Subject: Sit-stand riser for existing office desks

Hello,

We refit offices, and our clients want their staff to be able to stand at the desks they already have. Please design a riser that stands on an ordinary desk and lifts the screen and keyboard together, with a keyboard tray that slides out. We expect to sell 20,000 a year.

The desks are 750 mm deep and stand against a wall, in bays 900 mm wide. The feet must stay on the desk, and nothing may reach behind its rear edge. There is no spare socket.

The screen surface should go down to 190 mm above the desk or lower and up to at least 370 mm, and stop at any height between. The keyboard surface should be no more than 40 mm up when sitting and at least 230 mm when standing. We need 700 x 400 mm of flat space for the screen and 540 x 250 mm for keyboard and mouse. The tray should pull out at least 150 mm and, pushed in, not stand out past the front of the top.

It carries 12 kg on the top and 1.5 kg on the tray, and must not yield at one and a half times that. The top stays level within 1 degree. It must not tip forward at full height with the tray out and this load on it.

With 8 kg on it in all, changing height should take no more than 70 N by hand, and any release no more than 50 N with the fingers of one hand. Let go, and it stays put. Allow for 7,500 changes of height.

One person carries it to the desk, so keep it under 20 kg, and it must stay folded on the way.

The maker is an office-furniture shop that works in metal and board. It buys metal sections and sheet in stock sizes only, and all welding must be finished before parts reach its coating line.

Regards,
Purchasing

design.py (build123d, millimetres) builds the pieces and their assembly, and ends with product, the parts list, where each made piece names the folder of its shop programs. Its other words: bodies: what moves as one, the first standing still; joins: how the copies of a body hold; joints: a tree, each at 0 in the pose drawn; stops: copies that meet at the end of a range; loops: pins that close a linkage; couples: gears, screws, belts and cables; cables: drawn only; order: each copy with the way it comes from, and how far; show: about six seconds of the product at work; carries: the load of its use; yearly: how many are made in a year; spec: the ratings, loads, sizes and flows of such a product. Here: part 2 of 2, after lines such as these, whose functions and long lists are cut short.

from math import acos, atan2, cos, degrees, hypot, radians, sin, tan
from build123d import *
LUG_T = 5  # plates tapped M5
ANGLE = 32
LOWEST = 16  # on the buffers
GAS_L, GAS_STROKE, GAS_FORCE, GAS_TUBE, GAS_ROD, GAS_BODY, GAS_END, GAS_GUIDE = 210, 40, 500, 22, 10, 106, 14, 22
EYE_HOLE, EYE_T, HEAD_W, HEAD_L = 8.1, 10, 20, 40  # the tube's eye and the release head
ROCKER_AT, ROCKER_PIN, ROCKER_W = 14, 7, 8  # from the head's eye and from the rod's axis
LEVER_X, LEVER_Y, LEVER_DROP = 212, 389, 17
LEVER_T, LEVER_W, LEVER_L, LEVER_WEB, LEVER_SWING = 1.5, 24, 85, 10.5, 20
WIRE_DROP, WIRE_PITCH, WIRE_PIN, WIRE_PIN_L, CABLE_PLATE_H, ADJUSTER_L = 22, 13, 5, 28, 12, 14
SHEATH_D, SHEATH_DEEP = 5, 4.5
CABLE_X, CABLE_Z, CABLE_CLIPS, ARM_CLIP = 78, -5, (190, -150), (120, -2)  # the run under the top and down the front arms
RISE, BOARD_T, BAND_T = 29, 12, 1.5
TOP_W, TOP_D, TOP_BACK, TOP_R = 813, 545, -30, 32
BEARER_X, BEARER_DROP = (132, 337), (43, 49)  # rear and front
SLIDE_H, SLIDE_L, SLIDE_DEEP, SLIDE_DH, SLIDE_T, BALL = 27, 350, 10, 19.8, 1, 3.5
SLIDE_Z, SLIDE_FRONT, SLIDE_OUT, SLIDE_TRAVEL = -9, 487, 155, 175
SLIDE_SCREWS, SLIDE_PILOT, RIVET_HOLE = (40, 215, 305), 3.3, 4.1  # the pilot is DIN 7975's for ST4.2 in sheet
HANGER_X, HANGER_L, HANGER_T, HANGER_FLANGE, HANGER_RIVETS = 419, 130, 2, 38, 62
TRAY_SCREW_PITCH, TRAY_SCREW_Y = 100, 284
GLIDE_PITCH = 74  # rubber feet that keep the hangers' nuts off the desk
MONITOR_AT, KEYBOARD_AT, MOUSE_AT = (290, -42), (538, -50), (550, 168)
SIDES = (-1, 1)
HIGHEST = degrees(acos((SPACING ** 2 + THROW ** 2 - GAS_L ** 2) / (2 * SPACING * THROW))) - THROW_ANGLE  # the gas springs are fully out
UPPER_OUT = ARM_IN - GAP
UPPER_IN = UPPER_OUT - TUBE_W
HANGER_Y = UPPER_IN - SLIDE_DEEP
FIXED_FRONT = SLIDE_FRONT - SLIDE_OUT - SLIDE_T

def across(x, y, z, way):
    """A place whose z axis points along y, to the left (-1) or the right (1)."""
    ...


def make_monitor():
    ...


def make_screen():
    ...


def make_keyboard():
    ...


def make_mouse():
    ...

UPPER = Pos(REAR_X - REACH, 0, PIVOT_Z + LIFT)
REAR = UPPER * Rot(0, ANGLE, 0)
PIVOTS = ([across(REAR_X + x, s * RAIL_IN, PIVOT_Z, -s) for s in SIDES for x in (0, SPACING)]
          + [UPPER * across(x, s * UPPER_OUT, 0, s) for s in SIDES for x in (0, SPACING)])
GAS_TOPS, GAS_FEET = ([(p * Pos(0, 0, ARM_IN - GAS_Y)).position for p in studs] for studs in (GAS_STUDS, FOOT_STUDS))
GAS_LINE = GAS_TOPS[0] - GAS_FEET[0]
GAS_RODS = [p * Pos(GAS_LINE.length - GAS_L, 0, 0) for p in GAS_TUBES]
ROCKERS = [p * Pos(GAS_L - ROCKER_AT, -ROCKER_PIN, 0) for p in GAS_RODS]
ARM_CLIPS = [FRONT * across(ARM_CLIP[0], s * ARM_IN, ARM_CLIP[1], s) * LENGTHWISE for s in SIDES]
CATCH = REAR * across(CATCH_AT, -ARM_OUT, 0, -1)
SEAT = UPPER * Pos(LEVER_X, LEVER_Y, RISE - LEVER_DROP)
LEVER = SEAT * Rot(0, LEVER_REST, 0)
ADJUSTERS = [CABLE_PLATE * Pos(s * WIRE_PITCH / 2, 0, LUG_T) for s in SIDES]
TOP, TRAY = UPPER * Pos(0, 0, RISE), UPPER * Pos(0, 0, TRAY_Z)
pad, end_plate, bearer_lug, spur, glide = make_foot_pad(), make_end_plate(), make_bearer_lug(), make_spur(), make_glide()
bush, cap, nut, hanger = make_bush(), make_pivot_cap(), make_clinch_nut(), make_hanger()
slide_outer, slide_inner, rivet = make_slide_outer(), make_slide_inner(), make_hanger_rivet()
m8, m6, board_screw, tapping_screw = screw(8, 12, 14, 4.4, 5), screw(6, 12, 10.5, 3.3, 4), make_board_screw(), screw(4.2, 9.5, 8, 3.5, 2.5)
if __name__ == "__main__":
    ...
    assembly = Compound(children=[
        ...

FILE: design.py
        *[UPPER * across(x, s * (UPPER_IN - SLIDE_T), SLIDE_Z, -s) * tapping_screw for s in SIDES for x in SLIDE_SCREWS],  # Slide screw
        *[UPPER * Pos(HANGER_X, s * HANGER_Y, SLIDE_Z) * Rot(0, 0, 90 + 90 * s) * hanger for s in SIDES],  # Hanger

        *[UPPER * across(HANGER_X + e * HANGER_RIVETS / 2, s * (HANGER_Y - HANGER_T), SLIDE_Z, -s) * rivet for s in SIDES for e in SIDES],  # Hanger rivet
        *[TRAY * Pos(HANGER_X + e * GLIDE_PITCH / 2, s * TRAY_SCREW_Y, -HANGER_T) * glide for s in SIDES for e in SIDES],  # Glide
        TOP * Pos(*MONITOR_AT, BOARD_T) * make_monitor(),  # Monitor-1
        TOP * Pos(*MONITOR_AT, BOARD_T) * make_screen(),  # Screen-1
        TRAY * Pos(*KEYBOARD_AT, BOARD_T) * make_keyboard(),  # Keyboard-1
        TRAY * Pos(*MOUSE_AT, BOARD_T) * make_mouse(),  # Mouse-1
    ])


# ---------------------------------------------------------------- the product

def n(name, *numbers):
    return [f"{name}-{k}" for k in numbers]


def put(copies, way=None, travel=40, **more):
    return {"put": copies, **({"from": list(way), "travel": travel} if way else {}), **more}


def made(name, material, finish):
    return {name: {"folder": name.lower().replace(" ", "_"), "material": material, "finish": finish}}


def bought(what, finish="blackened steel", **more):
    return {"bought": what, "finish": finish, **more}


def way(place, x=0, y=0, z=0):
    return tuple((place * Pos(x, y, z)).position - place.position)


TUBE, SHEET, WIRE, BLACK = "mild steel S235", "steel DC01", "cold-heading steel C10C", "#17181a paint"
X, Y, Z, AFT, UNDER = (1, 0, 0), (0, 1, 0), (0, 0, 1), (-1, 0, 0), (0, 0, -1)
ALONG, AGAINST = way(REAR, x=1), way(REAR, x=-1)
GAS = f"lockable gas spring {GAS_ROD}/{GAS_TUBE}, stroke {GAS_STROKE}, length {GAS_L}, cable release head, rigid locking, end damped, {GAS_FORCE} N"
SLIDE = f"keyboard tray ball slide {SLIDE_H} x {SLIDE_L}, travel {SLIDE_TRAVEL}, long ball cage, black, 12 kg a pair"

pieces = {
    "Rail plug": bought("tube end plug or cap, plug for tube 50 x 25 x 1-2.5", "black plastic", material="polyethylene", grams=8.3),
    "Tube plug": bought("tube end plug 40 x 15 x 1.5, short", "black plastic", material="polyethylene", grams=2.5),
    "Bush": bought("flanged composite bush 12 x 14 x 7, flange 20", "tin-plated steel", material="mild steel strip with sintered bronze and PTFE lining", grams=3.35),
    "Thrust washer": bought("nylon thrust washer 12.3 x 20 x 2", "black plastic", material="PA6", grams=0.4),
    "Top edge band": bought("ABS edge band 1.5 x 12, 2.8 m from the roll", "#101214 plastic", material="ABS", flexible=True),
    "Tray edge band": bought("ABS edge band 1.5 x 12, 1.85 m from the roll", "#101214 plastic", material="ABS", flexible=True),
    "Gas spring tube": bought(GAS, "black paint", material="steel, painted", grams=125),
    "Gas spring rod": bought(GAS, material="steel rod, zinc die-cast head", grams=165),
    "Gas spring rocker": bought(GAS, "zinc steel", material="zinc steel", grams=9),
    "Slide inner": bought(SLIDE, material="zinc steel", grams=78),
    "Slide outer": bought(SLIDE, material="zinc steel", grams=110),
    "Slide screw": bought("TAPPING 4.2x9.5"),
    "Lever pin": bought("clevis pin 6 x 35, grooved for an E-clip", "zinc steel", material="steel"),
    "Wire pin": bought("slotted spring pin ISO 8752 5 x 28, heavy duty, 17.54 kN", material="spring steel"),
    "Cable adjuster": bought("Bowden cable adjuster M5 x 14, knurled, with lock ring", material="steel",
                             threads=[{"male": True, "d": 5, "pitch": 0.8, "from": [0, 0, 0], "to": [0, 0, -LUG_T - 3]}]),
    "Cable clip": bought("self-adhesive cable clip 5 mm", "black plastic", material="PA6", grams=0.7),
    "Rail sleeve": bought("steel spacer M5, 8 x 23", "zinc steel", material="steel"),
    "Bar sleeve": bought("steel spacer M5, 8 x 13.5", "zinc steel", material="steel"),
    "Stud washer": bought("large washer ISO7093 M6, 18 x 1.6", material="steel"),
    # Dial, pivot and stud screws are bought with a thread-locking patch (DIN 267-28), which their names leave out
    "Dial screw": bought("ISO7380 M8x12", "zinc steel"), "Dial washer": bought("ISO7089 M8", "zinc steel"),
    "Pivot screw": bought("ISO7380 M8x12"), "Pivot washer": bought("ISO7089 M8"), "Stud screw": bought("ISO7380 M6x12"),
    "Rail screw": bought("ISO7380 M5x35"), "Bar screw": bought("ISO7380 M5x25"), "Bearer screw": bought("ISO7380 M5x8"),
    "Board screw": bought("ISO10642 M5x16"), "Clinch nut": bought("CLINCH M5"), "Seat screw": bought("TAPPING 4.2x9.5"),
    "Hanger rivet": bought("RIVET 4x3"), "Clip": bought("DIN6799 5"), "Stud clip": bought("DIN6799 7"), "Wave washer": bought("DIN137 M8"),
    "Lever washer": bought("NYLON M6", "black plastic"), "Glide": bought("FOOT 10x3", "black rubber"),
    "Monitor": bought("all-in-one computer, 21.5 inch", "aluminium", material="aluminium", grams=5000, prop=True),
    "Screen": bought("all-in-one computer, 21.5 inch", "#050506 plastic", material="glass", grams=600, prop=True),
    "Keyboard": bought("wireless keyboard", "white plastic", material="ABS", grams=320, prop=True),
    "Mouse": bought("wireless mouse", "white plastic", material="ABS", grams=100, prop=True),
}
for names, material, finish in (
        (["Top", "Tray"], "MDF", "#2a2b2d paint"),
        (["Base rail", "Cross member", "Cross bar", "Left rear arm", "Right rear arm", "Front arm",
          "End plate", "Bearer lug", "Cable plate", "Spur", "Index plate", "Hanger"], TUBE, BLACK),
        (["Left upper rail", "Right upper rail", "Rear bearer", "Front bearer"], "structural steel S355", BLACK),
        (["Lever", "Lever seat"], SHEET, BLACK),
        (["Base stud", "Upper stud", "Foot stud"], WIRE, BLACK),
        (["Catch bolt"], WIRE, "zinc steel"),
        (["Gas stud"], "bolt steel 23MnB4", "zinc steel"),
        (["Catch knob"], WIRE, "chrome"),
        (["Dial plate"], "zinc", "chrome"),
        (["Pivot cap"], "PA6", "black plastic"),
        (["Catch disc"], "PA6-GF30", "black plastic"),
        (["Foot pad", "Buffer"], "rubber", "black rubber")):
    for name in names:
        pieces |= made(name, material, finish)

bodies = {"base": [], "rear arms": ["Cross bar-1", *n("End plate", 3, 4), *n("Bar screw", 1, 2, 3, 4), *n("Bar sleeve", 1, 2, 3, 4), "Dial plate-1", "Wave washer-1"],
          "top": ["Top-1", "Top edge band-1", "Rear bearer-1", "Front bearer-1", "Dial washer-1", "Dial screw-1", "Lever seat-1", "Lever pin-1", "Clip-1", "Index plate-1",
                  "Cable plate-1", *n("Cable adjuster", 1, 2), *n("Cable clip", 1, 2),
                  *n("Lever washer", 1, 2), *n("Seat screw", 1, 2), *n("Bearer screw", *range(1, 9)), *n("Board screw", 1, 2, 3, 4), *n("Clinch nut", 1, 2, 3, 4),
                  *n("Pivot cap", 3, 4, 5), *n("Pivot washer", 5, 6, 7), *n("Pivot screw", 5, 6, 7), "Monitor-1", "Screen-1"],
          "tray": ["Tray-1", "Tray edge band-1", *n("Hanger", 1, 2), *n("Slide outer", 1, 2), *n("Hanger rivet", 1, 2, 3, 4), *n("Board screw", 5, 6, 7, 8),
                   *n("Clinch nut", 5, 6, 7, 8), *n("Glide", 1, 2, 3, 4), "Keyboard-1", "Mouse-1"],
          "lever": ["Lever-1", "Wire pin-1"], "catch": ["Catch bolt-1", "Catch disc-1", "Catch knob-1"]}
# Each stud is fillet welded at its collar. Upper and foot studs are also fused into the far wall and dressed flush. A base stud's end is first
# projection welded to the far wall: the projection holds the collar off until it melts down; it is left undrawn
joins = [["Top edge band-1", "Top-1", "glue"], ["Tray edge band-1", "Tray-1", "glue"], ["Catch bolt-1", "Catch disc-1", "press"], ["Catch knob-1", "Catch disc-1", "overmould"],
         ["Cable plate-1", "Lever seat-1", "weld"], ["Wire pin-1", "Lever-1", "press"],
         *[[c, "Top-1", "glue"] for c in n("Cable clip", 1, 2)], *[[c, "Cross member-1", "glue"] for c in n("Buffer", 1, 2)],
         ["Monitor-1", "Top-1", "rests"], ["Keyboard-1", "Tray-1", "rests"], ["Mouse-1", "Tray-1", "rests"],
         *[[f"End plate-{k}", bar, "weld"] for k, bar in zip((1, 2, 3, 4), 2 * ["Cross member-1"] + 2 * ["Cross bar-1"])],
         ["Index plate-1", "Left upper rail-1", "weld"],
         *[[f"Clinch nut-{k + 1}", ("Rear bearer-1", "Front bearer-1", "Hanger-1", "Hanger-2")[k // 2], "press"] for k in range(8)]]

RELEASED, LOWERED, RAISED = {"release": LEVER_SWING}, LOWEST - ANGLE, HIGHEST - ANGLE

joints = [
    {"name": "lift", "type": "hinge", "on": "base", "moves": "rear arms", "at": PIVOTS[0].position, "axis": Y,
     "range": [LOWERED, RAISED], "after": RELEASED, "holds_by": ["Gas spring rod-1", "Gas spring tube-1"]},  # the right spring holds too
    {"name": "level", "type": "hinge", "on": "rear arms", "moves": "top", "at": UPPER.position, "axis": Y},
    {"name": "tray", "type": "slide", "on": "top", "moves": "tray", "at": (UPPER * Pos(FIXED_FRONT, -HANGER_Y, SLIDE_Z)).position, "axis": X,
     "range": [-SLIDE_OUT, SLIDE_TRAVEL - SLIDE_OUT]},  # one joint for both slides
    {"name": "release", "type": "hinge", "on": "top", "moves": "lever", "at": SEAT.position, "axis": (0, -1, 0), "range": [0, LEVER_SWING], "holds_by": "hand"},
    {"name": "catch", "type": "hinge", "on": "rear arms", "moves": "catch", "at": CATCH.position, "axis": Y, "range": [0, 180],
     "after": {**RELEASED, "lift": LOWERED}, "holds_by": ["Wave washer-1", "Catch bolt-1"]}]
loops, couples, cables = [], [], []
stops = [{"joint": "release", "at": 0, "between": ["Lever-1", "Lever seat-1"]}, {"joint": "release", "at": LEVER_SWING, "between": ["Lever-1", "Top-1"]},
         *[{"joint": "catch", "at": at, "between": ["Catch disc-1", "Dial plate-1"]} for at in (0, 180)]]
rail_steps, arm_steps, base_steps, gas_steps, hanger_steps = [], [], [], [], []

for i, (s, side) in enumerate(zip(SIDES, ("left", "right"))):
    k, two, out, inward = i + 1, (2 * i + 1, 2 * i + 2), (0, s, 0), (0, -s, 0)
    rear, front, upper, rail = f"{side.title()} rear arm-1", f"Front arm-{k}", f"{side.title()} upper rail-1", f"Base rail-{k}"
    spur_name, foot, gas = f"Spur-{k}", f"Foot stud-{k}", [f"Gas spring {part}-{k}" for part in ("tube", "rod", "rocker")]
    joins += [[c, rail, how] for name, how in (("Base stud", "weld"), ("Rail plug", "press"), ("Foot pad", "glue")) for c in n(name, *two)]
    base_steps += [{"group": f"{side} rail", "steps": [put([rail]), put(n("Base stud", *two), inward), put(n("Rail plug", two[0]), AFT),
                                                       put(n("Rail plug", two[1]), X), put(n("Foot pad", *two), UNDER), put(n("Rail sleeve", *two), inward)]},
                   put([f"@{side} rail"], out), put([f"Thrust washer-{k}", f"Pivot cap-{k}"], inward),
                   put(n("Pivot washer", *two), inward), put(n("Pivot screw", *two), inward)]

    for arm, body, p in ((rear, "rear arms", two[0]), (front, f"{side} front arm", two[1])):
        inner, outer, plugs = n("Bush", 2 * p, 2 * p + 7), n("Bush", 2 * p - 1, 2 * p + 8), n("Tube plug", 2 * p - 1, 2 * p)
        bodies.setdefault(body, []).extend([arm, *inner, *outer, *plugs])
        joins += [[c, arm, "press"] for c in inner + outer + plugs]
        welded = [put([spur_name], way(REAR, z=-1)), put([foot], inward)] if arm == rear else []
        steps = [put([arm]), *welded, put(inner, inward), put(outer, out), put(plugs[:1], AGAINST), put(plugs[1:], ALONG)]
        if arm == front:
            steps += [put([f"Gas stud-{k}", f"Cable clip-{k + 2}"], inward), put(n("Stud washer", k), out), put(n("Stud screw", k), out)]
        else:
            steps += [put(n("Bar sleeve", *two), inward)]
        if p == 1:
            steps += [put(["Wave washer-1"], inward), put(["Catch bolt-1"], inward), put(["Dial plate-1"], out),
                      {"group": "catch disc", "steps": [put(["Catch knob-1"]), put(["Catch disc-1"], inward)]},  # moulded in place
                      put(["@catch disc"], out)]
        fixings = ["Dial washer-1", "Dial screw-1"] if p == 1 else [f"Pivot cap-{p + 1}", f"Pivot washer-{p + 3}", f"Pivot screw-{p + 3}"]
        arm_steps += [{"group": f"{side} arm {p}", "steps": steps}, put([f"@{side} arm {p}"], out), *[put([c], out) for c in fixings]]
    bodies["rear arms"] += [spur_name, foot, f"Stud clip-{k}"]
    bodies[f"{side} front arm"] += [f"Gas stud-{k}", f"Stud washer-{k}", f"Stud screw-{k}", f"Stud clip-{k + 2}", f"Cable clip-{k + 2}"]
    joins += [[spur_name, rear, "weld"], [foot, spur_name, "weld"], [f"Cable clip-{k + 2}", front, "glue"]]

    plugs, lugs, screws = n("Tube plug", 2 * k + 7, 2 * k + 8), n("Bearer lug", k, k + 2), n("Slide screw", *range(3 * i + 1, 3 * i + 4))
    bodies["top"] += [upper, f"Slide inner-{k}", *n("Upper stud", *two), *plugs, *lugs, *screws]
    joins += [[c, upper, "weld"] for c in lugs + n("Upper stud", *two)] + [[c, upper, "press"] for c in plugs]
    rail_steps += [{"group": f"{side} upper rail", "steps": [
        put([upper]), put(n("Upper stud", *two) + lugs, out), *[put(["Index plate-1"], out)] * (s < 0), put(plugs[:1], AFT), put(plugs[1:], X),
        put([f"Slide inner-{k}", f"Slide outer-{k}"], inward), put(screws, inward)]}, put([f"@{side} upper rail"], UNDER, 70),
        put(n("Bearer screw", *two), X, 10)]
    gas_steps += [put(gas, inward), put(n("Stud clip", k, k + 2), AGAINST)]
    hanger_steps += [{"group": f"{side} hanger", "steps": [put(n("Hanger", k)), put(n("Clinch nut", *[t + 4 for t in two]) + n("Glide", *two), UNDER)]},
                     put([f"@{side} hanger"], inward), put(n("Hanger rivet", *two), inward)]
    joins += [[c, f"Hanger-{k}", "glue"] for c in n("Glide", *two)]

    # Each gas spring pushes its stroke open with 500 to 650 N, and its valve locks it until the rocker is pulled;
    bodies |= {f"{side} gas tube": gas[:1], f"{side} gas rod": gas[1:2], f"{side} rocker": gas[2:]}
    joints += [{"name": f"{side} front", "type": "hinge", "on": "base", "moves": f"{side} front arm", "at": PIVOTS[2 * i + 1].position, "axis": Y},
               {"name": f"{side} gas swing", "type": "hinge", "on": "rear arms", "moves": f"{side} gas tube", "at": GAS_FEET[i], "axis": Y},
               {"name": f"{side} gas stroke", "type": "slide", "on": f"{side} gas tube", "moves": f"{side} gas rod", "at": GAS_TOPS[i], "axis": GAS_LINE.normalized(),
                "range": [GAS_L - GAS_STROKE - GAS_LINE.length, GAS_L - GAS_LINE.length]},
               {"name": f"{side} valve", "type": "hinge", "on": f"{side} gas rod", "moves": f"{side} rocker", "at": ROCKERS[i].position, "axis": (0, -1, 0)}]
    loops += [{"between": [f"{side} front arm", "top"], "at": PIVOTS[2 * i + 5].position, "axis": Y},
              {"between": [f"{side} gas rod", f"{side} front arm"], "at": GAS_TOPS[i], "axis": Y}]
    couples.append({"follows": f"{side} valve", "drive": "release", "ratio": 1, "cable": True})
    stops += [{"joint": "lift", "at": LOWERED, "between": [rear, f"Buffer-{k}"]}, {"joint": "lift", "at": RAISED, "between": gas[:2]}]

    # The sheath runs from its adjuster over the right upper rail, under the rear bearer and down the front arm to a bent guide tube at the release head.
    # The wire's nipple sits in the rocker, and its eye, crimped on after threading, on the wire pin; both ends are left undrawn
    eye, x = (LEVER * Pos(-WIRE_PIN / 2, s * WIRE_PITCH / 2, -WIRE_DROP)).position, CABLE_X - SHEATH_D * (s + 1) / 2
    ear = GAS_RODS[i] * Pos(GAS_L - HEAD_L, WIRE_DROP - ROCKER_PIN, 0)
    way_points = [((BEARER_X[0] - 10, LEVER_Y + s * WIRE_PITCH / 2 - 3, -34), (-1, -0.3, 0.4)), ((x + 2, UPPER_OUT, CABLE_Z), (-0.1, -1, 0)),
                  *[((x, y, CABLE_Z), (0, -1, 0)) for y in (CABLE_CLIPS if s < 0 else [300])],
                  ((112, s * 272, -34), (1, -0.9 * (s < 0), -0.7)), ((178, s * 312, -61), (1, s * 0.5, -0.4))]
    route = [["top", (ADJUSTERS[i] * Pos(0, 0, ADJUSTER_L)).position, AFT], *[["top", (TOP * Pos(p)).position, d] for p, d in way_points],
             [f"{side} front arm", (ARM_CLIPS[i] * Pos(0, 0, CABLE_Z)).position, ALONG],
             [f"{side} gas rod", (ear * Pos(-22, 15, 0)).position, way(ear, 0.4, -1)], [f"{side} gas rod", ear.position, way(ear, 1)]]
    nipple = [f"{side} rocker", (ROCKERS[i] * Pos(-2, WIRE_DROP, 0)).position, way(ear, 1)]
    cables += [{"d": SHEATH_D, "finish": "black plastic", "through": route}, {"d": 1.5, "finish": "steel", "through": [["lever", eye, AFT], *route, nipple]}]

# The upper frame comes first, while the rear bearer's screws are still clear of the front arms.
# Welding and coating are done before anything is pressed or screwed; the groups run these together
order = [
    *[{"group": name, "steps": [put(n(name, 1)), put(n("Clinch nut", 2 * j + 1, 2 * j + 2), UNDER)]} for j, name in enumerate(("Rear bearer", "Front bearer"))],
    put(["@Rear bearer"]), *rail_steps, put(["@Front bearer"], Z, 60), put(n("Bearer screw", 5, 6, 7, 8), X, 10), *arm_steps,
    {"group": "cross bar", "steps": [put(["Cross bar-1"]), put(["End plate-3"], (0, -1, 0)), put(["End plate-4"], Y)]},
    put(["@cross bar"], AFT, 90), put(n("Bar screw", 1, 2), (0, -1, 0)), put(n("Bar screw", 3, 4), Y), *base_steps,
    {"group": "cross member", "steps": [put(["Cross member-1"]), put(["End plate-1"], (0, -1, 0)), put(["End plate-2"], Y), put(n("Buffer", 1, 2), Z)]},
    put(["@cross member"], AFT, 170), put(n("Rail screw", 1, 2), (0, -1, 0)), put(n("Rail screw", 3, 4), Y), *gas_steps,
    *hanger_steps,
    {"group": "tray", "steps": [put(["Tray-1"]), put(["Tray edge band-1"], in_place="wound")]}, put(["@tray"], X, 320), put(n("Board screw", 5, 6, 7, 8), Z),
    {"group": "lever seat", "steps": [put(["Lever seat-1"]), put(["Cable plate-1"], AFT)]},
    {"group": "lever", "steps": [put(["Lever-1"]), put(["Wire pin-1"], Y)]},
    {"group": "top", "steps": [put(["Top-1"]), put(["Top edge band-1"], in_place="wound"), put(["@lever seat"], UNDER), put(n("Seat screw", 1, 2), UNDER),
                               put(["@lever"], UNDER), put(n("Lever washer", 1, 2), X), put(["Lever pin-1"], Y), put(["Clip-1"], AFT),
                               put(n("Cable adjuster", 1, 2), AFT, 12), put(n("Cable clip", 1, 2), UNDER)]},
    put(["@top"], Z, 60), put(n("Board screw", 1, 2, 3, 4), Z),
    put(["Monitor-1", "Screen-1"], Z), put(["Keyboard-1", "Mouse-1"], Z)]

product = {
    "name": "Sit-stand desk riser", "yearly": 20000,
    "pieces": pieces, "bodies": bodies, "joins": joins, "joints": joints, "loops": loops, "couples": couples, "cables": cables,
    "stops": stops, "order": order,
    "spec": {"size": [None, TOP_W, None],  # each valve's pin takes a fifth of its spring's force
             "work": [{"drive": "release", "by": "finger", "out": "left valve", "travel": LEVER_SWING, "newtons": 2 * GAS_FORCE / 5 * ROCKER_PIN}]},
    "carries": [{"on": ["Top-1"], "newtons": 134}, {"on": ["Tray-1"], "newtons": 20}],
    "show": [{"move": RELEASED, "seconds": 0.4}, {"move": {"lift": RAISED}, "seconds": 1.4}, {"move": {"release": 0}, "seconds": 0.3},
             {"move": {"tray": -SLIDE_OUT}, "seconds": 0.8}, {"move": RELEASED, "seconds": 0.3}, {"move": {"lift": LOWERED}, "seconds": 1.6},
             {"move": {"catch": 180}, "seconds": 0.4}, {"move": {"catch": 0}, "seconds": 0.4},
             {"move": {"lift": 0}, "seconds": 0.7}, {"move": {"release": 0, "tray": 0}, "seconds": 0.8}],
}
